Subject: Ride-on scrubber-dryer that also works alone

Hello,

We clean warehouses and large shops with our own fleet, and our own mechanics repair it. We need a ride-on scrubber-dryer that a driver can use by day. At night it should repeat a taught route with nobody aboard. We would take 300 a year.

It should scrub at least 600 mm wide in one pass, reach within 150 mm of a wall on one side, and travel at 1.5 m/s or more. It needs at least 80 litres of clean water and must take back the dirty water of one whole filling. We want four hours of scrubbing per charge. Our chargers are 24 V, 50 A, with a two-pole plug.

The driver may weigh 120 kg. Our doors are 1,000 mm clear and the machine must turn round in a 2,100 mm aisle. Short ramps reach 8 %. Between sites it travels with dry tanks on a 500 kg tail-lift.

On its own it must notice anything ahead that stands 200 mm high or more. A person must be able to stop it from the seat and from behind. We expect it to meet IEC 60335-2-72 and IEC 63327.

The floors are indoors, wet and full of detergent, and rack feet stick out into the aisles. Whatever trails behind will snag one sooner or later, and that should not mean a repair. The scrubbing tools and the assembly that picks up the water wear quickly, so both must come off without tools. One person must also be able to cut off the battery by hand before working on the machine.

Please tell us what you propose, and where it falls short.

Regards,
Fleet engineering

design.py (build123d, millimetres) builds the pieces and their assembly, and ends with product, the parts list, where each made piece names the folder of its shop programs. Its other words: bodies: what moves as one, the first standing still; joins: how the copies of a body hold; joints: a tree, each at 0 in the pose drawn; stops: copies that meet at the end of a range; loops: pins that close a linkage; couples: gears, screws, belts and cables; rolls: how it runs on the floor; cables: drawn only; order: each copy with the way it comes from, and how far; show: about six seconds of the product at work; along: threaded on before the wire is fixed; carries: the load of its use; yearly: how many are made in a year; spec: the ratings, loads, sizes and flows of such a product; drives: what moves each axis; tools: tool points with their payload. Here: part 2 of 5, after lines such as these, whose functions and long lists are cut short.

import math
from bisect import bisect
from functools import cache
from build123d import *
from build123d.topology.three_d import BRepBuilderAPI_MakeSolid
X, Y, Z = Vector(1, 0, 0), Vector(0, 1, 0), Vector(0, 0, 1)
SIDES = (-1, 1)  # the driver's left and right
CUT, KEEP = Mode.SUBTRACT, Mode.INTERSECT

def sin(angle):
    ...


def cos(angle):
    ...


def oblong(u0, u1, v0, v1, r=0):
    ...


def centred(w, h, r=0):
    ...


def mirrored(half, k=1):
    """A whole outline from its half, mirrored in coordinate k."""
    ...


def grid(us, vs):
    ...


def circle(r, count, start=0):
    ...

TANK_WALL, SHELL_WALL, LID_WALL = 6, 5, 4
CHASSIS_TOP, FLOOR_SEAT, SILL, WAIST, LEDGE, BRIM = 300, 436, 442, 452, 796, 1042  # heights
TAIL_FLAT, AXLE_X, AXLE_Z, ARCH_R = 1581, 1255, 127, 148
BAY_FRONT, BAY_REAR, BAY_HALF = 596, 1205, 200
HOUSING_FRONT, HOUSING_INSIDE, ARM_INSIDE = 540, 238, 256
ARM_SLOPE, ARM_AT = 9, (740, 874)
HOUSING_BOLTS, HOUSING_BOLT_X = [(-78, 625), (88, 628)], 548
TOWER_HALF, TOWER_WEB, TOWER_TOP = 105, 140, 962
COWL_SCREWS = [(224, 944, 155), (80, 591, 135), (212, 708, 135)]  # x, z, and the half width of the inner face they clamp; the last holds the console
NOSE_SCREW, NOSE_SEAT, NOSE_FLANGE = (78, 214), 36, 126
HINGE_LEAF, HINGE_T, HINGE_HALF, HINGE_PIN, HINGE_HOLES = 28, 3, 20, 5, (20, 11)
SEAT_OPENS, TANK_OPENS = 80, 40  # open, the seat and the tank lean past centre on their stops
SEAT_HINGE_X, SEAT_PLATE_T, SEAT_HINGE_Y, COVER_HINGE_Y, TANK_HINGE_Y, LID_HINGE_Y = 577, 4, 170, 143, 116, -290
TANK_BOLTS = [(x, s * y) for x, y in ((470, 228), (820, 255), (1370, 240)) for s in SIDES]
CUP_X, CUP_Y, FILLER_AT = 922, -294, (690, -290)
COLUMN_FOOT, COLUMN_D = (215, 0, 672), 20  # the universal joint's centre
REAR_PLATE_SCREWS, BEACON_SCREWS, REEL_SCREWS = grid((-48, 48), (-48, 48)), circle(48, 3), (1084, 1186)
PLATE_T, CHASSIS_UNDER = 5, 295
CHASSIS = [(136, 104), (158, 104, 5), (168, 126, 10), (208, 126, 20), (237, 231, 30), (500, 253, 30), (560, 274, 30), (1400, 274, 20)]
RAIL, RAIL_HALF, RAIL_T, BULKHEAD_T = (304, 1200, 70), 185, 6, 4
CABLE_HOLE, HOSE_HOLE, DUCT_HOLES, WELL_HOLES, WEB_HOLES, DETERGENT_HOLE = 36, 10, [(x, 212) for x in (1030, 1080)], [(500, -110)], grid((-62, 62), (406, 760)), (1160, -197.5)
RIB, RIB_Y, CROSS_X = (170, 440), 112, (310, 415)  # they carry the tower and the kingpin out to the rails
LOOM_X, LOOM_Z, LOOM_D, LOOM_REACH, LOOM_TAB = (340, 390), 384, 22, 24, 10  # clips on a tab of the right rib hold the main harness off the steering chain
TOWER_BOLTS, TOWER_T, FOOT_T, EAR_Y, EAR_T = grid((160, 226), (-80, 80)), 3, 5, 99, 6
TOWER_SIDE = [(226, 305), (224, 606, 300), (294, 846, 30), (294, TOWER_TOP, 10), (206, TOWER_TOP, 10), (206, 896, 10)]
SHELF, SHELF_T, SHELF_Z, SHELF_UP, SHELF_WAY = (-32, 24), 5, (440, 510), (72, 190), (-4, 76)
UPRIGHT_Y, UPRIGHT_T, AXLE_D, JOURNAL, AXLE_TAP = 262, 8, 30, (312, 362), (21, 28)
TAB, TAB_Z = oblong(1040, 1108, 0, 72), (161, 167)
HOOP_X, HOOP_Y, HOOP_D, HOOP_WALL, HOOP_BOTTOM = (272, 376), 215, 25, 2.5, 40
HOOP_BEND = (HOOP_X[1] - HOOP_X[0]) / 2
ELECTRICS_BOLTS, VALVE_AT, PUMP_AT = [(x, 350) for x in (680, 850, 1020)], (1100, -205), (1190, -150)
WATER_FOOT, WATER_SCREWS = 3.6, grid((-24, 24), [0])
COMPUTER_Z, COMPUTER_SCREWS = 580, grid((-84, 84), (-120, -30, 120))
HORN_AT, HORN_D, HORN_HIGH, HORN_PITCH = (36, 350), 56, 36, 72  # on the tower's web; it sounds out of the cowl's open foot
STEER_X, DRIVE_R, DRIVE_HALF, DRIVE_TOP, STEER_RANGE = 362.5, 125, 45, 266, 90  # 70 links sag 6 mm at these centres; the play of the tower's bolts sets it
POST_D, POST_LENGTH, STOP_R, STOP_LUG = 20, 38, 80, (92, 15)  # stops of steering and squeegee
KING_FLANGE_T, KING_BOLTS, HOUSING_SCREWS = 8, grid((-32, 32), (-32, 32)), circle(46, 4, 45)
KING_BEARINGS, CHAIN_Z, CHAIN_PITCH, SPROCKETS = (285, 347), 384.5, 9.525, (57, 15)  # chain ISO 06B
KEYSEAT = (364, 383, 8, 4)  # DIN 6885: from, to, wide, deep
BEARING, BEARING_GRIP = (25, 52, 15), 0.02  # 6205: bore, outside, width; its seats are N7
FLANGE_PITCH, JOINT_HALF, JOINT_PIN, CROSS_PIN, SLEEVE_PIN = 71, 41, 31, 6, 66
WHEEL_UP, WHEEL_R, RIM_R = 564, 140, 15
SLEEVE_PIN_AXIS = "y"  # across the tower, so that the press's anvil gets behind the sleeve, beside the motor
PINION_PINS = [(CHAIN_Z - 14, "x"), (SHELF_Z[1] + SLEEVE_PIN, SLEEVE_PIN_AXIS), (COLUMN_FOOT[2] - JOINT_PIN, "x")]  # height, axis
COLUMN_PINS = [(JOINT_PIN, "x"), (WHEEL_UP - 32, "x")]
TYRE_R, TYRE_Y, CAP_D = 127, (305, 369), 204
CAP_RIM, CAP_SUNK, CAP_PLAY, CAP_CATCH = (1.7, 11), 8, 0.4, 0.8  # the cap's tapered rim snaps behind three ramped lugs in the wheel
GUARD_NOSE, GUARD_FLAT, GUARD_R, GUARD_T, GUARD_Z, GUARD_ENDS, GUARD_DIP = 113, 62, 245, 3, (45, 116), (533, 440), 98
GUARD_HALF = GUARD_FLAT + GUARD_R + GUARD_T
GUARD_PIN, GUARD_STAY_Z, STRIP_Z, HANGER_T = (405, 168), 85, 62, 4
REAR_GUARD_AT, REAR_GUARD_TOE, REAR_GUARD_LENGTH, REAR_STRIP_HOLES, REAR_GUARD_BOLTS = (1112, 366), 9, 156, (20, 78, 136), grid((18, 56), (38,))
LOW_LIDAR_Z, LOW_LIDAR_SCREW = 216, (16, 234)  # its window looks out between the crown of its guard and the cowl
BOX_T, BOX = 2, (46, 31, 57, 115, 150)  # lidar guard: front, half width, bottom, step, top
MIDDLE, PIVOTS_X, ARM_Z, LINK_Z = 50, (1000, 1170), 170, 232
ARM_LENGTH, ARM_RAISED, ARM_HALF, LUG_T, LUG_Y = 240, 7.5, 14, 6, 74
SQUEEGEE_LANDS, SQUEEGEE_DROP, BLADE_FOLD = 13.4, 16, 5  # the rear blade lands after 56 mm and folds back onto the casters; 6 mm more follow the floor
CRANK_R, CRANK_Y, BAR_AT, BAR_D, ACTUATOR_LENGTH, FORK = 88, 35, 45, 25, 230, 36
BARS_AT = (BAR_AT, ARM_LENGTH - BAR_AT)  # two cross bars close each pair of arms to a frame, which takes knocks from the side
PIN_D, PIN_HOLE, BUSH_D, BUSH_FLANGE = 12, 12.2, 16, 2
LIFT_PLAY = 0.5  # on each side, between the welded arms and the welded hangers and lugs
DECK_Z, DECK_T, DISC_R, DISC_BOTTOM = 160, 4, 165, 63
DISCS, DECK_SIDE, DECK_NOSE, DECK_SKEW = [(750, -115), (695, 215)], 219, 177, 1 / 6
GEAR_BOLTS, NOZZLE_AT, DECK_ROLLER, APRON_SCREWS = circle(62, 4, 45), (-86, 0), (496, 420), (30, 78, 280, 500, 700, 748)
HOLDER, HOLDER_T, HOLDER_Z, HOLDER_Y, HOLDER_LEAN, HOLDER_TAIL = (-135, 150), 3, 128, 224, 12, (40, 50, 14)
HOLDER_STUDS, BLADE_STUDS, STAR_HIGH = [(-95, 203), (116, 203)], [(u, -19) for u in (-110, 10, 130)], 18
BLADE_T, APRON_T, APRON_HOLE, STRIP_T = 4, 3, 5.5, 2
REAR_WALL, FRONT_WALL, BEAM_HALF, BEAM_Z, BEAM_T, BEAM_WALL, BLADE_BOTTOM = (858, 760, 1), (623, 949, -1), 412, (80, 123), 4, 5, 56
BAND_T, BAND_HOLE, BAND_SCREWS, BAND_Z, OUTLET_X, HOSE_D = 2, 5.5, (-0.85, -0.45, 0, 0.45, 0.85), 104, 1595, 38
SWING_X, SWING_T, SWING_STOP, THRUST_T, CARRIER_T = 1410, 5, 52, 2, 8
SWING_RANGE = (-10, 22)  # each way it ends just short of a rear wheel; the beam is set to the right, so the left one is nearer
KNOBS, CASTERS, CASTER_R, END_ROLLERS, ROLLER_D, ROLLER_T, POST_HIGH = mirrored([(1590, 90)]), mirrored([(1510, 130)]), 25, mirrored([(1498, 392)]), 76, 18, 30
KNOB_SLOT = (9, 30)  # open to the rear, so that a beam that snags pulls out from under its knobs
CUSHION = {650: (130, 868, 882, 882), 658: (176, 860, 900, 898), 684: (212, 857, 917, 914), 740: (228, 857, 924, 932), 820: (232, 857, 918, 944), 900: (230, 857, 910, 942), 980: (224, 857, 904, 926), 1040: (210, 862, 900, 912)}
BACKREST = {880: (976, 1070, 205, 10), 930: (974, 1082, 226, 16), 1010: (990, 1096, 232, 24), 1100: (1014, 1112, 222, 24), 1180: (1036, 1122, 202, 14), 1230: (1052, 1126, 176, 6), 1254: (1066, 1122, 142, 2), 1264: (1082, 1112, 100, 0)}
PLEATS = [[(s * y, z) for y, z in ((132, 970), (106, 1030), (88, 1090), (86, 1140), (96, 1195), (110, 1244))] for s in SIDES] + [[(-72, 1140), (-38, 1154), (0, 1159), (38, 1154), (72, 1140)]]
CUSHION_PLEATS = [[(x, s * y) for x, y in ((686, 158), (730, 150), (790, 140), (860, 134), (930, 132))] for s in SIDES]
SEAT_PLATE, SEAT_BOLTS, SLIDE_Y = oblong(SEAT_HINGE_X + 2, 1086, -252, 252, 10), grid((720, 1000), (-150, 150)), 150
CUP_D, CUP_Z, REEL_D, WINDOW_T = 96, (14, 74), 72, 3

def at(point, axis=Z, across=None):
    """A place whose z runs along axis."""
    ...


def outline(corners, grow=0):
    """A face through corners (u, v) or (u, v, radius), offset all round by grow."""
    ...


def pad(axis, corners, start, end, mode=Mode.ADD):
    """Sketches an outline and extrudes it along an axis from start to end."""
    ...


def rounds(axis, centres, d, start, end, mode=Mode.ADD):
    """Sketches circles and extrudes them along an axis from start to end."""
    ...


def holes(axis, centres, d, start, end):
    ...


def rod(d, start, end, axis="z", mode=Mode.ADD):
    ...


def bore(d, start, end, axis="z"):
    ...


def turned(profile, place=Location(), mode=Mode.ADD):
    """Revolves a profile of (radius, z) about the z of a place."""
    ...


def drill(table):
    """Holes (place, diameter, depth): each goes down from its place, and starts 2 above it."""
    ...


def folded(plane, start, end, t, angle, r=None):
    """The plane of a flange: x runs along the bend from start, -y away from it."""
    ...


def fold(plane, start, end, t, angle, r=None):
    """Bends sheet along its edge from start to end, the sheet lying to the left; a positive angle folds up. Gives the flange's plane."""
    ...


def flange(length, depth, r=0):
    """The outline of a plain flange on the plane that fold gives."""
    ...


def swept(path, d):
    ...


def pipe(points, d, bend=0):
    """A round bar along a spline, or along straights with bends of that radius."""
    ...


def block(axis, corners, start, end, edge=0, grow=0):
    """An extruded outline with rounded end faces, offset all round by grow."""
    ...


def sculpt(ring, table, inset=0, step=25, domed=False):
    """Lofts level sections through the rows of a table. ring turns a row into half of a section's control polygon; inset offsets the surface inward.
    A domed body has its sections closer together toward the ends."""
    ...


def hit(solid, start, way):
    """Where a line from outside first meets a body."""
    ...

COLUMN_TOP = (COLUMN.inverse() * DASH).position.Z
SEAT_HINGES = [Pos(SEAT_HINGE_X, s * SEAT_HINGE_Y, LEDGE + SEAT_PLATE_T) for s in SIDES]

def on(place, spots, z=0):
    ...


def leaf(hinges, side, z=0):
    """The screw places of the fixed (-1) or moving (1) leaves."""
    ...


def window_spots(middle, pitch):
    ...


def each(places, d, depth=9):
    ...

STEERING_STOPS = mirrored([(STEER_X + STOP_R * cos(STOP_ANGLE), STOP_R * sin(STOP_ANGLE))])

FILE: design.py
def make_chassis_plate():
    with BuildPart() as part:
        pad("z", mirrored(CHASSIS), CHASSIS_UNDER, CHASSIS_TOP)
        nose, half = CHASSIS[0]
        face = fold(Plane.XY.offset(CHASSIS_UNDER), (nose, half), (nose, -half), PLATE_T, -90)
        pad(face, [(0, 0), (0, -104, 10), (half - 16, -104, 10), (half - 16, -220, 10), (half + 16, -220, 10), (half + 16, -104, 10), (2 * half, -104, 10), (2 * half, 0)], 0, PLATE_T)
        for spots, d in (([(STEER_X, 0)], 70.4), (DUCT_HOLES + WELL_HOLES, CABLE_HOLE), ([DETERGENT_HOLE], HOSE_HOLE), (STEERING_STOPS, POST_D + 0.3),
                         (TANK_BOLTS + TOWER_BOLTS + window_spots(COLUMN_FOOT, FLANGE_PITCH) + [(STEER_X + x, y) for x, y in HOUSING_SCREWS], 9),
                         ([(x + u, y + v) for x, y in (VALVE_AT, PUMP_AT) for u, v in WATER_SCREWS], 5)):
            holes("z", spots, d, CHASSIS_UNDER, CHASSIS_TOP)
        for spots, d in ((mirrored([NOSE_SCREW], 0), 6), ([(0, GUARD_STAY_Z)], 6.6), (mirrored([LOW_LIDAR_SCREW], 0), 4.5), ([(0, 250)], 24)):
            holes("x", spots, d, NOSE_FLANGE, NOSE_FLANGE + PLATE_T)
    return part.part


def make_rail():
    front, rear, high = RAIL
    with BuildPart() as part:
        pad("y", [(front, 0), (rear, 0), (rear, high, 4), (front, high, 4)], 0, RAIL_T)
        holes("y", [(x, z - CHASSIS_TOP) for x, z in ELECTRICS_BOLTS], 5.5, 0, RAIL_T)
    return part.part


def make_nose_rib():
    (front, rear), high = RIB, RAIL[2]
    start, end, level = LOOM_X[0] - LOOM_TAB, LOOM_X[1] + LOOM_TAB, LOOM_Z - CHASSIS_TOP
    tab = [(end, high, 5), (end, level + LOOM_TAB, 8), (start, level + LOOM_TAB, 8), (start, high, 5)]
    with BuildPart() as part:
        pad("y", [(front, 0), (rear, 0), (rear, high, 10), *tab, (front + 30, high, 20), (front, high / 2, 10)], 0, RAIL_T)
        holes("y", grid(LOOM_X, [level]), 5, 0, RAIL_T)
        for x in CROSS_X:
            pad("y", oblong(x - 0.2, x + RAIL_T + 0.2, high / 2, high), 0, RAIL_T, CUT)
    return part.part


def make_cross_member():
    with BuildPart() as part:
        pad("x", oblong(-RAIL_HALF, RAIL_HALF, 0, RAIL[2]), 0, RAIL_T)
        for s in SIDES:
            pad("x", oblong(s * (RIB_Y - 0.2), s * (RIB_Y + RAIL_T + 0.2), 0, RAIL[2] / 2), 0, RAIL_T, CUT)
    return part.part


def make_stop_post():
    with BuildPart() as part:
        rod(POST_D, 0, POST_LENGTH)
    return part.part


def make_front_bulkhead():
    with BuildPart() as part:
        pad("x", mirrored([(RAIL_HALF, CHASSIS_TOP), (RAIL_HALF, 420, 20), (130, 655, 20)], 0), 0, BULKHEAD_T)
        pad("x", oblong(-100, 100, 400, 570, 30), 0, BULKHEAD_T, CUT)
        holes("x", HOUSING_BOLTS, 9, 0, BULKHEAD_T)
    return part.part


def make_rear_bulkhead():
    with BuildPart() as part:
        pad("x", oblong(-RAIL_HALF, RAIL_HALF, 0, RAIL[2]), 0, BULKHEAD_T)
    return part.part


def make_axle_upright():
    with BuildPart() as part:
        pad("y", [(1040, CHASSIS_UNDER), (1040, 150, 10), (1130, 150, 40), (AXLE_X - 30, AXLE_Z - 34, 30), (AXLE_X + 36, AXLE_Z - 34, 30), (1330, CHASSIS_UNDER)], 0, UPRIGHT_T)
        pad("y", [(1080, 190, 14), (1200, 190, 14), (1230, 262, 14), (1080, 262, 14)], 0, UPRIGHT_T, CUT)
        holes("y", [(AXLE_X, AXLE_Z)], AXLE_D + 0.4, 0, UPRIGHT_T)
    return part.part


def make_axle():
    shoulder, end = JOURNAL
    r, (thread_end, floor) = BEARING[0] / 2, (end - depth for depth in AXLE_TAP)
    with BuildPart() as part:
        turned([(0, -end), (r - 0.8, -end), (r, 0.8 - end), (r, -shoulder), (AXLE_D / 2, -shoulder), (AXLE_D / 2, shoulder), (r, shoulder), (r, end - 0.8), (r - 0.8, end), (0, end)])
        for s in SIDES:
            turned([(0, floor - 2.5), (4.25, floor), (4.25, thread_end), (5, thread_end), (5, end), (0, end)], Rot(90 - 90 * s, 0, 0), CUT)  # M10
    return part.part


def rear_guard_place(s):
    """The rear guard's outer face: x runs forward along it."""
    return Pos(REAR_GUARD_AT[0], s * REAR_GUARD_AT[1], 0) * Rot(0, 0, 180 + s * REAR_GUARD_TOE)


def rear_guard_bolts(s):
    return on(rear_guard_place(s), [(u, s * v) for u, v in REAR_GUARD_BOLTS], TAB_Z[0] - GUARD_T)


def make_guard_tab():
    with BuildPart() as part:
        pad("z", TAB[:2] + [(x, y, 6) for x, y, _ in TAB[2:]], -3, 3)
        holes("z", [(p.position.X, p.position.Y - UPRIGHT_Y - UPRIGHT_T) for p in rear_guard_bolts(1)], 6, -3, 3)
    return part.part


def make_hoop():
    front, rear = HOOP_X
    with BuildLine(Plane.XZ) as path:
        bow = ThreePointArc((front, HOOP_BOTTOM + HOOP_BEND), (front + HOOP_BEND, HOOP_BOTTOM), (rear, HOOP_BOTTOM + HOOP_BEND))
        Line((front, CHASSIS_UNDER), bow @ 0)
        Line(bow @ 1, (rear, CHASSIS_UNDER))
    with BuildPart() as part:
        add(swept(path.wire(), HOOP_D))
        add(swept(path.wire(), HOOP_D - 2 * HOOP_WALL), mode=CUT)
    return part.part


def make_guard_hanger():
    t, half = HANGER_T, 22
    with BuildPart() as part:
        face = Plane((0, GUARD_HALF + t, 0), x_dir=X, z_dir=-Y)
        pad(face, [(-half, 197), (-half, GUARD_PIN[1] - 22, 21), (half, GUARD_PIN[1] - 22, 21), (half, 197)], 0, t)
        holes(face, [(0, GUARD_PIN[1])], 12.3, 0, t)
        step = fold(face, (half, 197), (-half, 197), t, 90)
        pad(step, flange(2 * half, 61), 0, t)
        pad(fold(step, (0, -61), (2 * half, -61), t, -90), flange(2 * half, CHASSIS_UNDER - 209), 0, t)
    return part.part


def guard_stations():
    """Places on the front guard's outer face, at the height of the bristle strip's screws."""
    corner = lambda s, a: at((GUARD_NOSE + (GUARD_R + GUARD_T) * (1 - cos(a)), s * (GUARD_FLAT + (GUARD_R + GUARD_T) * sin(a)), STRIP_Z), (-cos(a), s * sin(a), 0))
    return [corner(s, a) for s in SIDES for a in (13, 42, 69)] + [at((x, s * GUARD_HALF, STRIP_Z), Y * s) for x, s in ((384, -1), (512, -1), (384, 1))]


def make_front_guard():
    t, (low, high), (pin_x, pin_z) = GUARD_T, GUARD_Z, GUARD_PIN
    start = GUARD_NOSE + GUARD_R + t
    with BuildPart() as part:
        nose = Plane.YZ.offset(GUARD_NOSE)
        pad(nose, mirrored([(GUARD_FLAT, low), (GUARD_FLAT, high), (GUARD_FLAT - 10, high, 4), (GUARD_FLAT - 16, GUARD_DIP, 6)], 0), 0, t)
        holes(nose, [(0, GUARD_STAY_Z)], 6, 0, t)
        for s, end in zip(SIDES, GUARD_ENDS):
            fold(nose, *[(s * GUARD_FLAT, low), (s * GUARD_FLAT, high)][::s], t, 90, GUARD_R)
            side = [(start, low), (end, low, 4), (end, high, 6), (pin_x + 22, high, 8), (pin_x + 22, pin_z + 22, 20), (pin_x - 24, pin_z + 22, 20), (pin_x - 24, high, 18), (start, high)]
            pad("y", side if end > pin_x + 50 else side[:2] + [(end, pin_z + 22, 20)] + side[5:], s * GUARD_HALF, s * (GUARD_HALF - t))
        holes("y", [GUARD_PIN], 12.3, -GUARD_HALF, GUARD_HALF)
        drill(each(guard_stations(), 5.5, t + 1))
    return part.part


def guard_path(offset):
    """The front guard's plan, offset outward."""
    x, y, r = GUARD_NOSE - offset, GUARD_HALF + offset, GUARD_R + GUARD_T + offset
    return [(GUARD_ENDS[0], -y), (x, -y, r), (x, y, r), (GUARD_ENDS[1], y)]


def make_front_strip():
    band = lambda inner, outer: guard_path(outer) + guard_path(inner)[::-1]
    with BuildPart() as part:
        pad("z", band(-GUARD_T - 4, -GUARD_T), GUARD_Z[0], STRIP_Z + 9)
        pad("z", band(-GUARD_T - 4, 6), GUARD_Z[0] - 16, GUARD_Z[0])
        # bristle tufts
        with BuildLine() as plan:
            FilletPolyline([c[:2] for c in guard_path(0)], radius=GUARD_R + GUARD_T)
        path, count = plan.wire(), 300
        tufts = [path @ (k / count) - (path % (k / count)).cross(Z) * (7 + 3 * (k % 2)) for k in range(count + 1)]
        pad("z", [(p.X, p.Y) for p in tufts] + guard_path(-5)[::-1], 2, GUARD_Z[0] - 16)
        drill([(p * Pos(0, 0, -GUARD_T), 5, 5) for p in guard_stations()])
    return part.part


def box_section(front, half, low, high, side):
    """A folded channel that opens rearward. side: the outline of its cheeks in (x, z)."""
    face, t = Plane.YZ.offset(front), BOX_T
    flat = half - 2 * t
    pad(face, oblong(-flat, flat, low, high), 0, t)
    for s in SIDES:
        fold(face, *[(s * flat, low), (s * flat, high)][::s], t, 90)
        pad("y", [(front + 2 * t, low), *side, (front + 2 * t, high)], s * half, s * (half - t))


def make_lidar_guard():
    front, half, low, step, top = BOX
    with BuildPart() as part:
        box_section(front, half, low, step + 10, [(front + 34, low, 3), (front + 34, GUARD_DIP - 22, 4), (GUARD_NOSE, GUARD_DIP - 22), (GUARD_NOSE, step + 10)])
    return part.part


def make_lidar_crown():
    front, half, low, step, top = BOX
    with BuildPart() as part:
        box_section(front - BOX_T, half + BOX_T, step, top, [(front + 46, step), (front + 46, top)])
        pad("x", oblong(-20, 20, top - 10, top + 9, 4), front - 3, front + 1, CUT)
        pad("y", oblong(front + 14, front + 35, top - 10, top + 9, 4), -half - 3, half + 3, CUT)
    return part.part


def make_right_rear_guard():
    t, top, length = GUARD_T, TAB_Z[0] - 2 * GUARD_T, REAR_GUARD_LENGTH
    with BuildPart() as part:
        face = Plane.XZ.offset(-t)
        pad(face, [(0, GUARD_Z[0], 3), (length, GUARD_Z[0], 4), (length, 110, 14), (104, 110, 8), (84, 130, 8), (84, top), (0, top)], 0, t)
        pad(fold(face, (84, top), (0, top), t, -90), flange(84, 48, 6), 0, t)
        holes(face, [(u, STRIP_Z) for u in REAR_STRIP_HOLES], 5.5, 0, t)
        holes("z", REAR_GUARD_BOLTS, 6.6, top, TAB_Z[0])
    return part.part


def make_left_rear_guard():
    return mirror(make_right_rear_guard(), Plane.XZ)


def rear_strip_place(s):
    return rear_guard_place(s) * (Pos(REAR_GUARD_LENGTH, 0, 0) * Rot(0, 0, 180) if s < 0 else Location())


def make_rear_strip():
    length, low = REAR_GUARD_LENGTH, GUARD_Z[0]
    with BuildPart() as part:
        pad("x", [(GUARD_T, STRIP_Z + 9), (GUARD_T + 4, STRIP_Z + 9), (GUARD_T + 4, low - 16), (-6, low - 16), (-6, low), (GUARD_T, low)], 0, length)
        pad("z", [(length * k / 44, -6 - 4 * (k % 2)) for k in range(45)] + [(length, 5), (0, 5)], 1, low - 16)
        holes("y", [(u, STRIP_Z) for u in REAR_STRIP_HOLES], 5, GUARD_T, GUARD_T + 4)
    return part.part


def make_tower():
    t, low, high = TOWER_T, CHASSIS_TOP + FOOT_T, TOWER_SIDE[-1][1]
    with BuildPart() as part:
        web, half = Plane.YZ.offset(TOWER_WEB), TOWER_HALF - 2 * t
        pad(web, oblong(-half, half, low, high), 0, t)
        for s in SIDES:
            fold(web, *[(s * half, low), (s * half, high)][::s], t, 90)
            pad("y", [(TOWER_WEB + 2 * t, low), *TOWER_SIDE, (TOWER_WEB + 2 * t, high)], s * TOWER_HALF, s * (TOWER_HALF - t))
        holes(web, [(y, COMPUTER_Z + z) for y, z in COMPUTER_SCREWS], 4, 0, t)
        holes(web, [(HORN_AT[0] + s * HORN_PITCH / 2, HORN_AT[1]) for s in SIDES], 4, 0, t)
        holes(web, WEB_HOLES, CABLE_HOLE, 0, t)
        holes("y", [(x, z) for x, z, _ in COWL_SCREWS[::2]], 6.6, -TOWER_HALF, TOWER_HALF)
    return part.part


def make_tower_foot():
    with BuildPart() as part:
        pad("z", oblong(TOWER_WEB - 3, 246, -TOWER_HALF - 2, TOWER_HALF + 2, 4), 0, FOOT_T)
        holes("z", TOWER_BOLTS, 9, 0, FOOT_T)
        holes("z", [COLUMN_FOOT[:2]], 26, 0, FOOT_T)
        holes("z", [(COLUMN_FOOT[0], s * FLANGE_PITCH / 2) for s in SIDES], 6, 0, FOOT_T)
    return part.part


def make_shelf():
    half = TOWER_HALF - TOWER_T
    with BuildPart() as part:
        pad("z", mirrored([(SHELF[0], half), (SHELF[1] - 16, half), (SHELF[1], half - 16)]), -SHELF_T, 0)
        bore(26, -SHELF_T, 0)
        holes("z", [(0, s * FLANGE_PITCH / 2) for s in SIDES], 6, -SHELF_T, 0)
        holes("z", mirrored([SHELF_WAY]), CABLE_HOLE, -SHELF_T, 0)
    return part.part


def make_cowl_ear():
    x, z, _ = COWL_SCREWS[1]
    with BuildPart() as part:
        pad("y", [(x - 13, z - 14, 10), (TOWER_WEB, z - 22), (TOWER_WEB, z + 22), (x - 13, z + 14, 10)], 0, EAR_T)
        holes("y", [(x, z)], 6, 0, EAR_T)
    return part.part


def spacer(length, d=12, inside=7):
    with BuildPart() as part:
        rod(d, 0, length)
        bore(inside, 0, length)
    return part.part


def make_short_spacer():
    return spacer(COWL_SCREWS[2][2] - TOWER_HALF)


def make_stay_spacer():
    return spacer(NOSE_FLANGE - GUARD_NOSE - GUARD_T)


def make_ear_spacer():
    return spacer(COWL_SCREWS[1][2] - EAR_Y)


def make_long_spacer():
    return spacer(COWL_SCREWS[0][2] - TOWER_HALF)


def make_nose_spacer():
    return spacer(NOSE_FLANGE - NOSE_SEAT - SHELL_WALL)


def make_housing_spacer():
    return spacer(BAY_FRONT - HOUSING_BOLT_X - SHELL_WALL, 14, 9)


def make_wheel_spacer():
    return spacer(JOURNAL[1] - JOURNAL[0] - 2 * BEARING[2], 32, 26)


def make_kingpin_spacer():
    return spacer(KING_BEARINGS[1] - KING_BEARINGS[0] - BEARING[2], 32, 26)


# ---------------------------------------------------------------- steering and wheels
def make_kingpin_housing():
    low, top, r, width = KING_BEARINGS[0], KING_BEARINGS[1] + BEARING[2], (BEARING[1] - BEARING_GRIP) / 2, BEARING[2]
    with BuildPart() as part:
        turned([(r + 0.8, low), (56, low), (56, CHASSIS_UNDER), (35, CHASSIS_UNDER), (35, top - 1), (34, top), (r + 0.8, top), (r, top - 0.8), (r, top - width), (23, top - width), (23, low + width), (r, low + width), (r, low + 0.8)])
        holes("z", HOUSING_SCREWS, 8, low, CHASSIS_UNDER)
    return part.part


def key_pad(proud, mode=Mode.ADD):
    low, high, wide, deep = KEYSEAT
    pad("x", oblong(-wide / 2, wide / 2, low, high, wide / 2), BEARING[0] / 2 - deep, BEARING[0] / 2 + proud, mode)


def make_kingpin():
    r, seat, top = BEARING[0] / 2, DRIVE_TOP + KING_FLANGE_T, CHAIN_Z + 1.5
    with BuildPart() as part:
        turned([(0, DRIVE_TOP + 2), (r, DRIVE_TOP + 2), (r, seat), (17, seat), (17, KING_BEARINGS[0]), (r, KING_BEARINGS[0]), (r, top - 0.8), (r - 0.8, top), (8.8, top), (8.8, top + 3), (10, top + 3), (10, top + 30), (8.8, top + 31.2), (0, top + 31.2)])
        key_pad(1, CUT)
    return part.part


def make_kingpin_flange():
    with BuildPart() as part:
        pad("z", mirrored([(-48, 48, 16), (48, 48, 16), (48, STOP_LUG[1], 6), (*STOP_LUG, 4)]), 0, KING_FLANGE_T)
        bore(BEARING[0] + 0.3, 0, KING_FLANGE_T)
        holes("z", KING_BOLTS, 9, 0, KING_FLANGE_T)
    return part.part


def make_key():
    with BuildPart() as part:
        key_pad(3)
    return part.part


def pitch_radius(teeth):
    return CHAIN_PITCH / 2 / sin(180 / teeth)


def sprocket(teeth, hub, inside):
    """ISO 606 pitch circle and roller seats; the flanks are straight"""
    r = pitch_radius(teeth)
    with BuildPart() as part:
        pad("z", [p for k in range(teeth) for p in [((r + 3.6) * cos((k + f) * 360 / teeth), (r + 3.6) * sin((k + f) * 360 / teeth)) if up else (r * cos((k + f) * 360 / teeth), r * sin((k + f) * 360 / teeth))
                                                    for f, up in ((0.3, 0), (0.45, 1), (0.55, 1), (0.7, 0))]], CHAIN_Z - 2.5, CHAIN_Z + 2.5)
        holes("z", circle(r, teeth), 6.5, CHAIN_Z - 3, CHAIN_Z + 3)
        rod(hub, KING_BEARINGS[1] + BEARING[2], CHAIN_Z + 2.5)
        bore(inside, 350, 400)
    return part.part


def make_chain_wheel():
    with BuildPart() as part:
        add(sprocket(SPROCKETS[0], 42, BEARING[0]))
        pad("z", oblong(0, BEARING[0] / 2 + 3.3, -4, 4), 350, 400, CUT)
        holes("z", circle(50, 6, 30), 30, 350, 400)
    return part.part


def make_chain_pinion():
    with BuildPart() as part:
        add(sprocket(SPROCKETS[1], 34, COLUMN_D))
        holes("x", [(0, PINION_PINS[0][0])], CROSS_PIN, -20, 20)
    return part.part

def make_chain():
    big, small = (pitch_radius(n) for n in SPROCKETS)
    span = STEER_X - COLUMN_FOOT[0]
    lean = math.degrees(math.asin((big - small) / span))
    touch = lambda x, r, s: Vector(x - r * sin(lean), s * r * cos(lean))

    def loop(grow):
        a, b = [[touch(x, r + grow, s) for s in SIDES] for x, r in ((0, big), (-span, small))]
        return Face(Wire([Edge.make_three_point_arc(a[0], (big + grow, 0), a[1]), Edge.make_line(a[1], b[1]), Edge.make_three_point_arc(b[1], (-span - small - grow, 0), b[0]), Edge.make_line(b[0], a[0])]))

    with BuildPart() as part:
        for s in SIDES:
            extrude(Pos(0, 0, CHAIN_Z + s * 2.55) * (loop(4) - loop(-4)), amount=2.9, dir=Z * s)
        runs = [touch(0, big, s) + (touch(-span, small, s) - touch(0, big, s)) * (k * CHAIN_PITCH / span / cos(lean)) for s in SIDES for k in range(4, 12)]
        rounds("z", [(p.X, p.Y) for p in runs], 6.35, CHAIN_Z - 3, CHAIN_Z + 3)
    return part.part


def pin_place(z, axis, along):
    """A place on a cross pin's axis, so far along it from the middle of the shaft."""
    way = {"x": X, "y": Y}[axis]
    return at(Z * z + way * along, way)


def shaft(low, high, pins):
    with BuildPart() as part:
        rod(COLUMN_D, low, high)
        for z, axis in pins:
            holes(axis, [(0, z)], CROSS_PIN, -COLUMN_D, COLUMN_D)
    return part.part


def make_pinion_shaft():
    return shaft(CHASSIS_TOP + FOOT_T + 1, COLUMN_FOOT[2] - JOINT_HALF + 20, PINION_PINS)


def make_column():
    return shaft(JOINT_HALF - 20, WHEEL_UP - 14, COLUMN_PINS)


def make_flange_bearing():
    with BuildPart() as part:
        pad("z", mirrored([(9, -FLANGE_PITCH / 2 - 10, 8), (29, 0, 26), (9, FLANGE_PITCH / 2 + 10, 8)], 0), 0, 7)
        rod(48, 0, 15)
        bore(32.2, 0, 15)
        holes("z", [(0, s * FLANGE_PITCH / 2) for s in SIDES], 6.6, 0, 7)
    return part.part


def make_bearing_collar():
    with BuildPart() as part:
        rod(32, 1, 26)
        bore(COLUMN_D, 1, 26)
        holes("x", [(0, 21)], 6, 0, 17)
    return part.part


def make_joint_yoke():
    with BuildPart() as part:
        rod(36, -7, JOINT_HALF)
        pad("x", centred(22, 34), -20, 20, CUT)
        pad("y", mirrored([(7, -7, 6), (7, 13), (20, 21), (20, JOINT_HALF)], 0), -20, 20, KEEP)
        bore(8.1, -20, 20, "y")
        bore(COLUMN_D, JOINT_HALF - 20, JOINT_HALF)
        holes("x", [(0, JOINT_PIN)], CROSS_PIN, -20, 20)
    return part.part


def make_joint_cross():
    with BuildPart() as part:
        Box(14, 14, 10)
        for axis in "xy":
            rod(8, -17, 17, axis)
            rod(11, -10.9, 10.9, axis)
    return part.part


def make_steering_motor():
    with BuildPart() as part:
        pad("z", oblong(-70, 27, -27, 27, 20), 0, 56)
        pad("z", centred(26, FLANGE_PITCH + 20, 8), 0, 7)
        rounds("z", [(-45, 0)], 50, 56, 118)
        rounds("z", [(-45, 0)], 38, 118, 132)
        bore(32.2, 0, 56)
        holes("z", [(0, s * FLANGE_PITCH / 2) for s in SIDES], 6.6, 0, 7)
    return part.part


def make_steering_sleeve():
    with BuildPart() as part:
        rod(32, 1, SLEEVE_PIN + 8)
        bore(COLUMN_D, 1, SLEEVE_PIN + 8)
        holes(SLEEVE_PIN_AXIS, [(0, SLEEVE_PIN)], CROSS_PIN, -20, 20)
    return part.part


def make_steering_wheel():
    with BuildPart() as part:
        turned([(0, -42), (19, -42), (19, -24), (46, -16, 6), (46, 4, 8), (0, 8)])
        for angle, root in ((0, 22), (104, 24), (-104, 24)):
            add(Rot(0, 0, angle) * block("z", [(26, -root, 5), (80, -14, 60), (WHEEL_R + 2, -17, 5), (WHEEL_R + 2, 17, 5), (80, 14, 60), (26, root, 5)], -11, -1, 3))
        Torus(WHEEL_R, RIM_R, rotation=(0, 0, 52))
        bore(COLUMN_D, -42, -14)
        holes("y", [(0, COLUMN_PINS[1][0] - WHEEL_UP)], CROSS_PIN, -20, 20)
    return part.part


def make_column_boot():
    with BuildPart() as part:
        top = WHEEL_UP - COLUMN_TOP - 25
        folds = [(32 - 4 * (k % 2), 3 + (top - 3) * k / 9) for k in range(10)]
        turned([(10.3, -7), (15, -7), (15, 0), (34, 0), *folds, *[(r - 3, z) for r, z in folds[::-1]], (10.3, 3)])
    return part.part


def make_drive_case():
    with BuildPart() as part:
        hub = [(0, DRIVE_R)]
        rounds("y", hub, 120, -58, 132)
        rounds("y", hub, 96, 132, 146)
        rounds("y", hub, 172, -70, -50)
        add([block("y", oblong(-72, 72, DRIVE_R - 72, DRIVE_R + 72, 70), -116, -66, 8), block("y", oblong(-92, 0, DRIVE_R - 52, DRIVE_R + 40, 45), -126, -66, 8)])
        rounds("y", [(14, DRIVE_R)], 76, -146, -110)  # brake and encoder
        pad("y", oblong(8, 20, DRIVE_R + 30, DRIVE_R + 62, 3), -142, -136)  # brake release lever
        pad("z", oblong(-48, 48, -108, -52, 10), DRIVE_R + 40, DRIVE_TOP)
        pad("z", oblong(-48, 48, -108, 48, 16), DRIVE_TOP - 13, DRIVE_TOP)
        for angle in range(0, 360, 40):
            pad(Pos(0, 0, DRIVE_R) * Rot(90, 0, 0) * Rot(0, 0, angle), oblong(60, 82, -3, 3), 66, 104)
        holes("z", KING_BOLTS, 8, DRIVE_TOP - 13, DRIVE_TOP)
    return part.part


def make_drive_wheel():
    r, w = DRIVE_R, DRIVE_HALF
    with BuildPart() as part:
        grooves = [p for y in (-16, 16) for p in ((r, y - 2), (r - 4, y - 2), (r - 4, y + 2), (r, y + 2))]
        turned([(60.2, -w), (r, -w, 7), *grooves, (r, w, 7), (60.2, w)])
        with PolarLocations(r, 36):
            with Locations((0, 0, -32), (0, 0, 32)):
                Box(8, 3, 30, mode=CUT)
        with PolarLocations(r, 36, 5):
            Box(8, 3, 30, mode=CUT)
    return part.part


def make_rear_wheel():
    (inner, outer), (first, last), seat, width = TYRE_Y, JOURNAL, BEARING[1] - BEARING_GRIP, BEARING[2]
    r, floor = CAP_D / 2, outer - CAP_SUNK
    wall = r + CAP_PLAY
    with BuildPart() as part:
        grooves = [p for y in (inner + 16, inner + 32, inner + 48) for p in ((TYRE_R, y - 1.5), (TYRE_R - 3, y - 1.5), (TYRE_R - 3, y + 1.5), (TYRE_R, y + 1.5))]
        turned([(seat / 2, first), (36, first), (38, inner + 26), (96, inner + 26), (100, inner), (TYRE_R, inner, 9), *grooves, (TYRE_R, outer, 9), (r + 1, outer), (wall, outer - 2), (wall, floor), (96, floor), (94, outer - 26),
                (38, outer - 26), (36, last), (seat / 2, last), (seat / 2, last - width), (23, last - width), (23, first + width), (seat / 2, first + width)])
        lug = Plane.XZ * outline([(r, floor), (r - CAP_CATCH, floor + CAP_CATCH * CAP_RIM[1] / CAP_RIM[0]), (wall, outer), (r + 2, outer), (r + 2, floor)])
        revolve([Rot(0, 0, angle) * lug for angle in range(0, 360, 120)], Axis.Z, 10)
    return part.part


def cap_inside():
    """The wheel cap's inner profile, from its middle to its rim."""
    return [(0, 14.5), (79.4, 12.5, 3), (83.3, 10.5, 3), (CAP_D / 2 - 3.8, 8.7, 2), (CAP_D / 2 - 2.5, 0)]


def make_wheel_cap():
    with BuildPart() as part:
        turned([(CAP_D / 2, 0), (CAP_D / 2 - CAP_RIM[0], CAP_RIM[1], 4.5), (84, 13, 0.5), (80, 15, 5.5), (0, 17)] + cap_inside())
    return part.part


def make_inner_ring():
    with BuildPart() as part:
        rod(33.6, 0, BEARING[2])
        bore(BEARING[0], 0, BEARING[2])
    return part.part


def make_outer_ring():
    with BuildPart() as part:
        turned([(16.9, 0.3), (22, 0.3), (22, 0), (BEARING[1] / 2, 0), (BEARING[1] / 2, BEARING[2]), (22, BEARING[2]), (22, BEARING[2] - 0.3), (16.9, BEARING[2] - 0.3)])
    return part.part


# ---------------------------------------------------------------- lifts
LIFTS = [Pos(PIVOTS_X[0], MIDDLE, 0) * Rot(0, 0, 180), Pos(PIVOTS_X[1], MIDDLE, 0)]  # x runs toward the load
ARM, LINK = (Pos(0, 0, z) * Rot(0, -ARM_RAISED, 0) for z in (ARM_Z, LINK_Z))
REACH, RISE = ARM_LENGTH * cos(ARM_RAISED), ARM_LENGTH * sin(ARM_RAISED)
ARM_Y = LUG_Y - LIFT_PLAY - BUSH_FLANGE - LUG_T / 2
CRANK_PIN = Pos(0, CRANK_Y, ARM_Z + CRANK_R)
ACTUATOR = CRANK_PIN * Pos(-ACTUATOR_LENGTH, 0, 0)
CRANK_SPAN = CRANK_PIN.position - (ARM * Pos(BAR_AT, CRANK_Y, 0)).position
CRANK = CRANK_PIN * Plane((0, 0, 0), x_dir=-CRANK_SPAN, z_dir=Y).location


def eyes(lift, bar, along, out=0):
    """Both sides' eyes of an arm or link, on its outer face; z points outward."""
    return [lift * bar * at((along, s * (ARM_Y + LUG_T / 2 + out), 0), Y * s) for s in SIDES]


def make_lift_hanger():
    (front, rear), t = PIVOTS_X, LUG_T / 2
    with BuildPart() as part:
        pad("y", [(front - 28, CHASSIS_UNDER), (front - 22, ARM_Z - 20, 18), (rear + 22, ARM_Z - 20, 18), (rear + 28, CHASSIS_UNDER)], -t, t)
        pad("y", oblong(front + 36, rear - 36, ARM_Z + 6, CHASSIS_UNDER - 26, 16), -t, t, CUT)
        holes("y", grid(PIVOTS_X, (ARM_Z, LINK_Z)), PIN_HOLE, -t, t)
        holes("y", grid(PIVOTS_X, [ARM_Z + CRANK_R]), 20, -t, t)
    return part.part


def make_actuator_lug():
    t, top = LUG_T / 2, CHASSIS_UNDER - ARM_Z - CRANK_R
    with BuildPart() as part:
        pad("y", [(-36, top), (-14, -15, 14), (16, -15, 14), (20, top)], -t, t)
        bore(PIN_HOLE, -t, t, "y")
    return part.part


def make_lift_link():
    t = LUG_T / 2
    with BuildPart() as part:
        pad("y", oblong(-ARM_HALF, ARM_LENGTH + ARM_HALF, -ARM_HALF, ARM_HALF, ARM_HALF), -t, t)
        holes("y", [(0, 0), (ARM_LENGTH, 0)], BUSH_D, -t, t)
    return part.part


def make_lift_arm():
    t, h = LUG_T / 2, ARM_HALF
    bosses = [corner for x in BARS_AT for corner in ((x - 26, h, 20), (x, h + 10, 20), (x + 26, h, 20))]
    with BuildPart() as part:
        pad("y", mirrored([(-h, h, 13), *bosses, (ARM_LENGTH + h, h, 13)]), -t, t)
        holes("y", [(0, 0), (ARM_LENGTH, 0)], BUSH_D, -t, t)
        holes("y", grid(BARS_AT, [0]), BAR_D + 0.3, -t, t)
    return part.part


def make_cross_bar():
    with BuildPart() as part:
        rod(BAR_D, 0, 2 * ARM_Y + LUG_T)
    return part.part


def make_crank():
    t = LUG_T / 2
    with BuildPart() as part:
        pad("z", oblong(-19, CRANK_SPAN.length + 19, -19, 19, 19), -t, t)
        bore(PIN_HOLE, -t, t)
        holes("z", [(CRANK_SPAN.length, 0)], BAR_D + 0.3, -t, t)
    return part.part


def make_load_lug():
    t, foot, top = LUG_T / 2, DECK_Z + DECK_T, LINK_Z + RISE + 15
    with BuildPart() as part:
        pad("y", mirrored([(28, foot), (15, top, 14)], 0), -t, t)
        holes("y", [(0, z + RISE) for z in (ARM_Z, LINK_Z)], PIN_HOLE, -t, t)
    return part.part


def make_bush():
    r = BUSH_D / 2 + 0.04  # tight in its reamed eye
    with BuildPart() as part:
        turned([(PIN_D / 2, -LUG_T), (r, -LUG_T), (r, 0), (11, 0), (11, BUSH_FLANGE - 0.1), (PIN_D / 2, BUSH_FLANGE - 0.1)])
    return part.part


def pin(grip):
    """A headed pin, grooved for an E-clip DIN 6799 size 9."""
    r, end = PIN_D / 2 - 0.05, grip + 4.5
    with BuildPart() as part:
        turned([(0, -3), (8.5, -3), (9, -2.5), (9, 0), (r, 0), (r, grip), (4.5, grip), (4.5, grip + 1.2), (r, grip + 1.2), (r, end - 0.8), (r - 0.8, end), (0, end)])
    return part.part


SHORT_GRIP, LONG_GRIP = 2 * LUG_T + BUSH_FLANGE + 2 * LIFT_PLAY + 0.4, FORK + 0.4


def make_short_pin():
    return pin(SHORT_GRIP)


def make_long_pin():
    return pin(LONG_GRIP)


def clevis(x, way):
    pad("y", [(x + way * u, v, r) for u, v, r in ((-34, -14, 0), (14, -14, 14), (14, 14, 14), (-34, 14, 0))], -FORK / 2, FORK / 2)
    pad("z", oblong(x - 25, x + 25, -LUG_T / 2 - 0.3, LUG_T / 2 + 0.3), -15, 15, CUT)
    holes("y", [(x, 0)], PIN_D, -FORK / 2, FORK / 2)


def make_actuator_case():
    with BuildPart() as part:
        clevis(0, -1)
        pad("x", oblong(-24, 24, -66, 24, 22), 28, 70)
        rod(40, 70, 176, "x")
        rounds("x", [(0, -42)], 43, 70, 170)
        bore(25.2, 84, 176, "x")
    return part.part


def make_actuator_rod():
    with BuildPart() as part:
        clevis(ACTUATOR_LENGTH, 1)
        rod(25, 92, ACTUATOR_LENGTH - 30, "x")
    return part.part


# ---------------------------------------------------------------- scrub deck
GEARHEADS = [Pos(x, y, DECK_Z + DECK_T) for x, y in DISCS]
DECK_FRONT = [(DISCS[0][0] - DECK_NOSE - (y - DISCS[0][1]) * DECK_SKEW, y) for y in (DISCS[1][1] + DECK_SIDE, DISCS[0][1] - DECK_SIDE)]
APRON_LENGTH = math.dist(*DECK_FRONT)
APRON = folded(Plane.XY.offset(DECK_Z), *DECK_FRONT, DECK_T, -90)
APRON_HOLES = [(u, -27) for u in APRON_SCREWS]
SKIRT_FACE = Plane((0, HOLDER_Y, HOLDER_Z - HOLDER_T * (1 - sin(HOLDER_LEAN))), x_dir=-X, z_dir=(0, cos(HOLDER_LEAN), sin(HOLDER_LEAN)))  # inside of the right holder


def holder_studs(z):
    return [(x + u, y + s * v, z) for (x, y), s in zip(DISCS, SIDES) for u, v in HOLDER_STUDS]


def skirt_spots(spots, depth):
    """Places on both holders' skirts, at a depth from the inner face; z points inward."""
    mirror_y = lambda p, s: Vector(p.X, s * p.Y, p.Z)
    return [Pos(*disc) * at(mirror_y(SKIRT_FACE.from_local_coords((u, v, -depth)), s), -mirror_y(SKIRT_FACE.z_dir, s)) for disc, s in zip(DISCS, SIDES) for u, v in spots]


def make_deck_plate():
    (left_x, left_y), (right_x, right_y), low, top = *DISCS, DECK_Z, DECK_Z + DECK_T
    with BuildPart() as part:
        pad("z", [*DECK_FRONT, (left_x + 140, left_y - DECK_SIDE, 16), (left_x + 178, left_y - 90, 120), (left_x + 172, left_y + 40, 40), (right_x + 178, left_y + 80, 20), (right_x + 178, right_y + 90, 120), (right_x + 140, right_y + DECK_SIDE, 16)], low, top)
        face = fold(Plane.XY.offset(low), *DECK_FRONT, DECK_T, -90)
        pad(face, flange(APRON_LENGTH, 44, 4), 0, DECK_T)
        holes(face, APRON_HOLES, 5, 0, DECK_T)
        for spots, d in (([(0, 0)], 80), (GEAR_BOLTS, 9), ([NOZZLE_AT], 10)):
            holes("z", [(x + u, y + v) for x, y in DISCS for u, v in spots], d, low, top)
        holes("z", [p[:2] for p in holder_studs(0)], 9, low, top)
        holes("z", [DECK_ROLLER], 5, low, top)
    return part.part


def make_apron():
    with BuildPart() as part:
        pad("z", oblong(0, APRON_LENGTH, -84, -10), 0, APRON_T)
        holes("z", APRON_HOLES, APRON_HOLE, 0, APRON_T)
    return part.part


def make_apron_strip():
    with BuildPart() as part:
        pad("z", oblong(2, APRON_LENGTH - 2, -41, -13, 3), 0, STRIP_T)
        for u, v in APRON_HOLES:
            pad("z", oblong(u - 12, u + 8, v - APRON_HOLE / 2, v + APRON_HOLE / 2, APRON_HOLE / 2), 0, STRIP_T, CUT)
    return part.part


def make_brush_motor():
    with BuildPart() as part:
        turned([(12.6, 0), (76, 0), (76, 9, 3), (52, 12, 6), (50, 62, 6), (30, 92, 10), (0, 94), (0, 32), (12.6, 32)])
        turned([(0, 20), (40, 20), (44, 62), (52, 64), (52, 84), (49, 84), (49, 258), (52, 258), (52, 292, 6), (0, 292)], at((0, 0, 58), X))
        holes("z", GEAR_BOLTS, 8, 0, 12)
    return part.part


def make_brush_hub():
    with BuildPart() as part:
        turned([(0, -66), (19, -66), (20.6, -62), (20.6, -60), (20, -60), (20, -14), (12.5, -14), (12.5, 30), (0, 30)])
        pad("z", circle(37, 6), -42, -14)
    return part.part


def make_brush():
    bottom = DISC_BOTTOM - DECK_Z - DECK_T
    with BuildPart() as part:
        turned([(20.1, -59.9), (22, -59.9), (22, -47), (34, -47), (34, -60), (DISC_R - 8, -60), (DISC_R - 8, -46, 4), (48, -42), (46, -18), (20.1, -18)])
        pad("z", circle(37.3, 6), -42.1, -17, CUT)
        for angle in (0, 60, 120):
            pad(Rot(0, 0, angle), centred(50, 3), -61, -47, CUT)
        # bristle tufts
        pad("z", [((DISC_R - 7 * (k % 2)) * cos(3 * k), (DISC_R - 7 * (k % 2)) * sin(3 * k)) for k in range(120)], bottom, -60)
        # the trough under the nozzle drains inside the bristles
        feed = -NOZZLE_AT[0]
        bore(2 * feed + 22, bottom, -60)
        turned(oblong(feed + 12, feed + 16, -48, -30))
        holes("z", circle(feed, 6, 30), 18, -61, -40)
    return part.part


def make_right_holder():
    (rear, front), t, (angle, r, tail) = HOLDER, HOLDER_T, HOLDER_TAIL
    with BuildPart() as part:
        pad(SKIRT_FACE, [(rear, -34), (front, -34, 4), (front, 0), (rear, 0)], 0, t)
        pad(fold(SKIRT_FACE, (front - 14, 0), (rear + 4, 0), t, HOLDER_LEAN - 90), flange(front - rear - 18, 32, 5), 0, t)
        pad(fold(SKIRT_FACE, (rear, 0), (rear, -34), t, -angle, r), flange(34, tail, 4), 0, t)
        holes(SKIRT_FACE, BLADE_STUDS, 6, 0, t)
        holes("z", HOLDER_STUDS, 9, HOLDER_Z - 1, HOLDER_Z + t + 1)
    return part.part


def make_left_holder():
    return mirror(make_right_holder(), Plane.XZ)


def make_right_side_blade():
    (rear, front), (angle, r, tail), face = HOLDER, HOLDER_TAIL, SKIRT_FACE.offset(-BLADE_T)
    with BuildPart() as part:
        pad(face, [(rear, -58), (rear + 30, -63), (front + 3, -63), (front + 3, -4), (rear, -4)], 0, BLADE_T)
        pad(fold(face, (rear, -4), (rear, -58), BLADE_T, -angle, r - BLADE_T), flange(54, tail), 0, BLADE_T)
        holes(face, BLADE_STUDS, 6.6, 0, BLADE_T)
    return part.part


def make_left_side_blade():
    return mirror(make_right_side_blade(), Plane.XZ)


def make_blade_clamp():
    half = BLADE_STUDS[2][0] - BLADE_STUDS[1][0]
    with BuildPart() as part:
        pad("z", centred(2 * half + 30, 22, 3), 0, STRIP_T)
        holes("z", grid((-half, 0, half), [0]), 6.6, 0, STRIP_T)
    return part.part


def make_star_nut():
    with BuildPart() as part:
        rod(40, STAR_HIGH - 10, STAR_HIGH)
        holes("z", circle(23, 5), 15, 0, STAR_HIGH)
        rod(17, 0, STAR_HIGH)
        bore(8, 0, STAR_HIGH)
    return part.part


def make_roller_post():
    with BuildPart() as part:
        turned([(2.75, 0), (10, 0), (10, POST_HIGH), (5.95, POST_HIGH), (5.95, POST_HIGH + 12.4), (2.75, POST_HIGH + 12.4)])
    return part.part


def make_roller():
    r = ROLLER_D / 2
    with BuildPart() as part:
        turned([(6.1, 0), (r - 2, 0), (r, 2), (r, ROLLER_T - 2), (r - 2, ROLLER_T), (13, ROLLER_T), (13, 12), (6.1, 12)])
    return part.part


# ---------------------------------------------------------------- squeegee
BEAM = Pos(0, MIDDLE, BEAM_Z[1] + BEAM_T)  # the top of the beam
SWING = BEAM * Pos(SWING_X, 0, 0)
ROLLER_POSTS = [Pos(*DECK_ROLLER, DECK_Z + DECK_T)] + on(BEAM, END_ROLLERS)


def wall_angle(wall):
    return math.degrees(math.asin(BEAM_HALF / wall[1]))


def wall_screws(wall, out):
    """The band screws' places about a wall's centre, so far out from the blade's seat."""
    _, r, side = wall
    return [Rot(0, 0, f * wall_angle(wall)) * at((r + side * out, 0, BAND_Z), X * side) for f in BAND_SCREWS]


def rolled(wall, out, t, low, high, hole, extra=0):
    """A strip rolled about a wall's centre."""
    _, r, side = wall
    angle = wall_angle(wall) + extra
    with BuildPart() as part:
        revolve(Rot(0, 0, -angle) * (Plane.XZ * outline(oblong(r + side * out, r + side * (out + t), low, high))), Axis.Z, 2 * angle)
        drill(each(wall_screws(wall, out + t), hole, t + 1))
    return part.part


def make_rear_wall():
    return rolled(REAR_WALL, -BEAM_WALL, BEAM_WALL, *BEAM_Z, 5)


def make_front_wall():
    return rolled(FRONT_WALL, -BEAM_WALL, BEAM_WALL, *BEAM_Z, 5)


def make_rear_blade():
    return rolled(REAR_WALL, 0, BLADE_T, BLADE_BOTTOM, BEAM_Z[1] - 1, BAND_HOLE, 0.8)


def make_front_blade():
    return rolled(FRONT_WALL, 0, BLADE_T, BLADE_BOTTOM + BLADE_FOLD + 1, BEAM_Z[1] - 1, BAND_HOLE, 0.6)


def make_rear_band():
    return rolled(REAR_WALL, BLADE_T, BAND_T, BAND_Z - 14, BAND_Z + 14, BAND_HOLE)


def make_front_band():
    return rolled(FRONT_WALL, BLADE_T, BAND_T, BAND_Z - 14, BAND_Z + 14, BAND_HOLE)


def make_beam_plate():
    rim = BLADE_T + BAND_T
    with BuildPart() as part:
        rounds("z", [(REAR_WALL[0], 0)], 2 * (REAR_WALL[1] + rim), -BEAM_T, 0)
        pad("z", oblong(SWING_X, 1700, -BEAM_HALF - 4, BEAM_HALF + 4), -BEAM_T, 0, KEEP)
        holes("z", [(FRONT_WALL[0], 0)], 2 * (FRONT_WALL[1] - rim), -BEAM_T, 0)
        for spots, d in (([(OUTLET_X, 0)], HOSE_D - 3), (KNOBS, 8), (END_ROLLERS, 5)):
            holes("z", spots, d, -BEAM_T, 0)
    return part.part


def make_outlet():
    return spacer(45, HOSE_D, HOSE_D - 3)


def make_swing_arm():
    ends = [-SWING_STOP * sin(angle) - math.copysign(POST_D / 2, angle) for angle in SWING_RANGE]
    r, length = KNOB_SLOT[0] / 2, KNOB_SLOT[1]
    with BuildPart() as part:
        pad("z", mirrored([(SWING_X - 30, 30, 24), (1490, 152, 16), (1532, 152, 16), (1608, 108, 14), (1608, 70, 14), (1560, 36, 14)]), 0, SWING_T)
        pad("z", mirrored([(1484, 50, 10), (1512, 86, 10), (1532, 50, 10)]), 0, SWING_T, CUT)
        pad("z", oblong(SWING_X + SWING_STOP - 15, SWING_X + SWING_STOP + 11, *ends, 5), 0, SWING_T, CUT)
        holes("z", [(SWING_X, 0)], 16.2, 0, SWING_T)
        holes("z", CASTERS, 9, 0, SWING_T)
        for x, y in KNOBS:
            pad("z", oblong(x - r, x + length, y - r, y + r, r), 0, SWING_T, CUT)
    return part.part


def make_carrier():
    with BuildPart() as part:
        pad("z", mirrored([(-36, LUG_Y + 14, 6), (34, LUG_Y + 14, 6), (SWING_STOP + 22, 18, 10)]), -CARRIER_T, 0)
        holes("z", [(0, 0), (SWING_STOP, 0)], POST_D + 0.3, -CARRIER_T, 0)
    return part.part


def make_swing_pin():
    top, seat, end = DECK_Z + DECK_T - CARRIER_T - BEAM.position.Z, SWING_T + THRUST_T, -THRUST_T - 0.2
    with BuildPart() as part:
        turned([(0, end - 21), (5, end - 21), (6, end - 20), (6, end - 3), (4.7, end - 3), (4.7, end), (7.95, end), (7.95, seat), (25, seat), (25, top), (POST_D / 2, top), (POST_D / 2, top + CARRIER_T + 4), (0, top + CARRIER_T + 4)])
    return part.part


def make_thrust_washer():
    return spacer(THRUST_T, 50, 16.2)


def make_end_washer():
    return spacer(DECK_T, 50, 12.5)


CASTER_DROP = BEAM_Z[1] + BEAM_T - BLADE_BOTTOM - CASTER_R - BLADE_FOLD


def make_caster_fork():
    with BuildPart() as part:
        pad("y", mirrored([(20, 0), (20, -10, 4), (8, -CASTER_DROP - 9, 7)], 0), -15, 15)
        pad("z", centred(60, 24), -70, -5, CUT)
        rounds("y", [(0, -CASTER_DROP)], 8, -17, 17)
        rod(8, 0, 17)
    return part.part


def make_caster_wheel():
    with BuildPart() as part:
        turned([(4.1, -11.5), (9, -11.5), (9, -9), (CASTER_R, -9, 4), (CASTER_R, 9, 4), (9, 9), (9, 11.5), (4.1, 11.5)])
    return part.part


# ---------------------------------------------------------------- seat, hinges and floor
def cushion_ring(half, low, top, bolster):
    return [(-low, 0), (-low, half - 50), (-low, half - 4), (-(low + bolster) / 2, half + 4), (-bolster, half - 8), (-bolster - 3, half * 0.76), (-top, half * 0.56), (-top, half * 0.3), (-top, 0)]


def backrest_ring(front, rear, half, rise):
    return [(front, 0), (front, half * 0.3), (front - 1, half * 0.54), (front - rise - 3, half * 0.76), (front - rise + 2, half - 6), ((front + rear - rise) / 2, half + 5), (rear - 10, half - 16), (rear, half * 0.6), (rear + 2, 0)]


def make_seat():
    back, base = sculpt(backrest_ring, BACKREST, step=14, domed=True), LEDGE + SEAT_PLATE_T
    cushion = Rot(0, 90, 0) * sculpt(cushion_ring, CUSHION, step=14, domed=True)
    pleat = lambda body, starts, way: pipe([hit(body, p, way) - way * (4 if k % (len(starts) - 1) else 9) for k, p in enumerate(starts)], 14)
    with BuildPart() as part:
        add(back)
        add([pleat(back, [(800, y, z) for y, z in line], X) for line in PLEATS], mode=CUT)
        add(cushion)
        add([pleat(cushion, [(x, y, 1000) for x, y in line], -Z) for line in CUSHION_PLEATS], mode=CUT)
        add(block("z", oblong(684, 1040, -200, 200, 40), base + 36, base + 66, 8))
        for s in SIDES:  # slides
            pad("x", oblong(s * SLIDE_Y - 17, s * SLIDE_Y + 17, base, base + 40, 3), 670, 1030)
        add(pipe([(690, SLIDE_Y, base + 22), (640, SLIDE_Y, base + 22), (630, 40, base + 34), (606, 20, base + 44)], 10, 14))
        holes("z", SEAT_BOLTS, 8, base, base + 20)
    return part.part


def make_seat_plate():
    with BuildPart() as part:
        pad("z", SEAT_PLATE, 0, SEAT_PLATE_T)
        pad("z", oblong(CUP_X - 70, CUP_X + 110, -280, -234, 10), 0, SEAT_PLATE_T, CUT)  # clears the cup holder
        holes("z", SEAT_BOLTS, 9, 0, SEAT_PLATE_T)
        holes("z", [(p.position.X, p.position.Y) for p in leaf(SEAT_HINGES, 1)], 5, 0, SEAT_PLATE_T)
        holes("z", [(700, 0)], 24, 0, SEAT_PLATE_T)
    return part.part


def make_hinge_strip():
    with BuildPart() as part:
        pad("z", oblong(HOUSING_FRONT + 7, SEAT_HINGE_X - 2, -250, 250, 3), 0, SEAT_PLATE_T)
        holes("z", [(p.position.X, p.position.Y) for p in leaf(SEAT_HINGES, -1)], 5.5, 0, SEAT_PLATE_T)
    return part.part


def hinge_leaf(side):
    pad("z", oblong(*sorted((side * 5.4, side * HINGE_LEAF)), -HINGE_HALF, HINGE_HALF), 0, HINGE_T)
    holes("z", grid([side * HINGE_HOLES[0]], (-HINGE_HOLES[1], HINGE_HOLES[1])), 5.4, 0, HINGE_T)


def make_hinge_base():
    with BuildPart() as part:
        hinge_leaf(-1)
        for s in SIDES:
            pad("y", [(-9, 0), (4.8, 0.2, 4.6), (4.8, 9.8, 4.6), (-4, 9.8, 3), (-9, HINGE_T)], s * 8.2, s * HINGE_HALF)
        rounds("y", [(0, HINGE_PIN)], 5, -HINGE_HALF, HINGE_HALF)
    return part.part


def stop_leaf(opens):
    """The moving leaf. Its nose comes down on the fixed leaf when it has opened."""
    with BuildPart() as part:
        hinge_leaf(1)
        pad("y", [(9, 0), (-4.8, 0.2, 4.6), (-4.8, 9.8, 4.6), (4, 9.8, 3), (9, HINGE_T)], -8, 8)
        pad(Pos(0, 0, HINGE_PIN) * Rot(0, opens, 0), oblong(-14, 0, -8, 8), HINGE_T - HINGE_PIN, 4)
        holes("y", [(0, HINGE_PIN)], 5.1, -8, 8)
    return part.part


def make_hinge_leaf():
    return stop_leaf(SEAT_OPENS)


def make_tank_hinge_leaf():
    return stop_leaf(TANK_OPENS)


def make_cup_holder():
    (low, top), r = CUP_Z, CUP_D / 2
    with BuildPart() as part:
        turned([(0, -12), (26, -12), (26, low), (r - 2, low, 3), (r, top - 5), (r + 9, top - 5), (r + 9, top, 2), (r - 3, top), (r - 5, low + 3), (0, low + 3)])
        pad(Rot(0, -ARM_SLOPE, 0), centred(80, 80), -30, 0, CUT)
        rod(6.6, -1, 30, Rot(0, -ARM_SLOPE, 0), CUT)
        rod(16, 8, 30, Rot(0, -ARM_SLOPE, 0), CUT)
    return part.part


def make_strap_reel():
    (low, high), r = REEL_SCREWS, REEL_D / 2
    with BuildPart() as part:
        pad("x", oblong(-34, 34, low - 9, high + 9, 6), -4, 0)
        pad("z", [(-2, -r + 3), (-2, r - 3), (-r - 2, r, 40), (-REEL_D - 2, r, r - 8), (-REEL_D - 2, -r, r - 8), (-r - 2, -r, 40)][::-1], low + 7, high - 7)
        for z in (low + 22, high - 22):
            pad("z", oblong(-90, -12, -50, 50), z - 1, z + 1, CUT)
            rounds("z", [(-r - 2, 0)], REEL_D - 3, z - 1, z + 1)
        pad("x", oblong(-4, 4, low + 27, high - 27), -90, -REEL_D + 6, CUT)
        holes("x", [(0, low), (0, high)], 5.4, -4, 0)
    return part.part


def make_strap_end():
    low, high = REEL_SCREWS
    with BuildPart() as part:
        pad("y", [(6 - REEL_D, low + 27), (-REEL_D - 4, low + 27), (-REEL_D - 10, (low + high) / 2, 6), (-REEL_D - 4, high - 27), (6 - REEL_D, high - 27)], -4, 4)
    return part.part
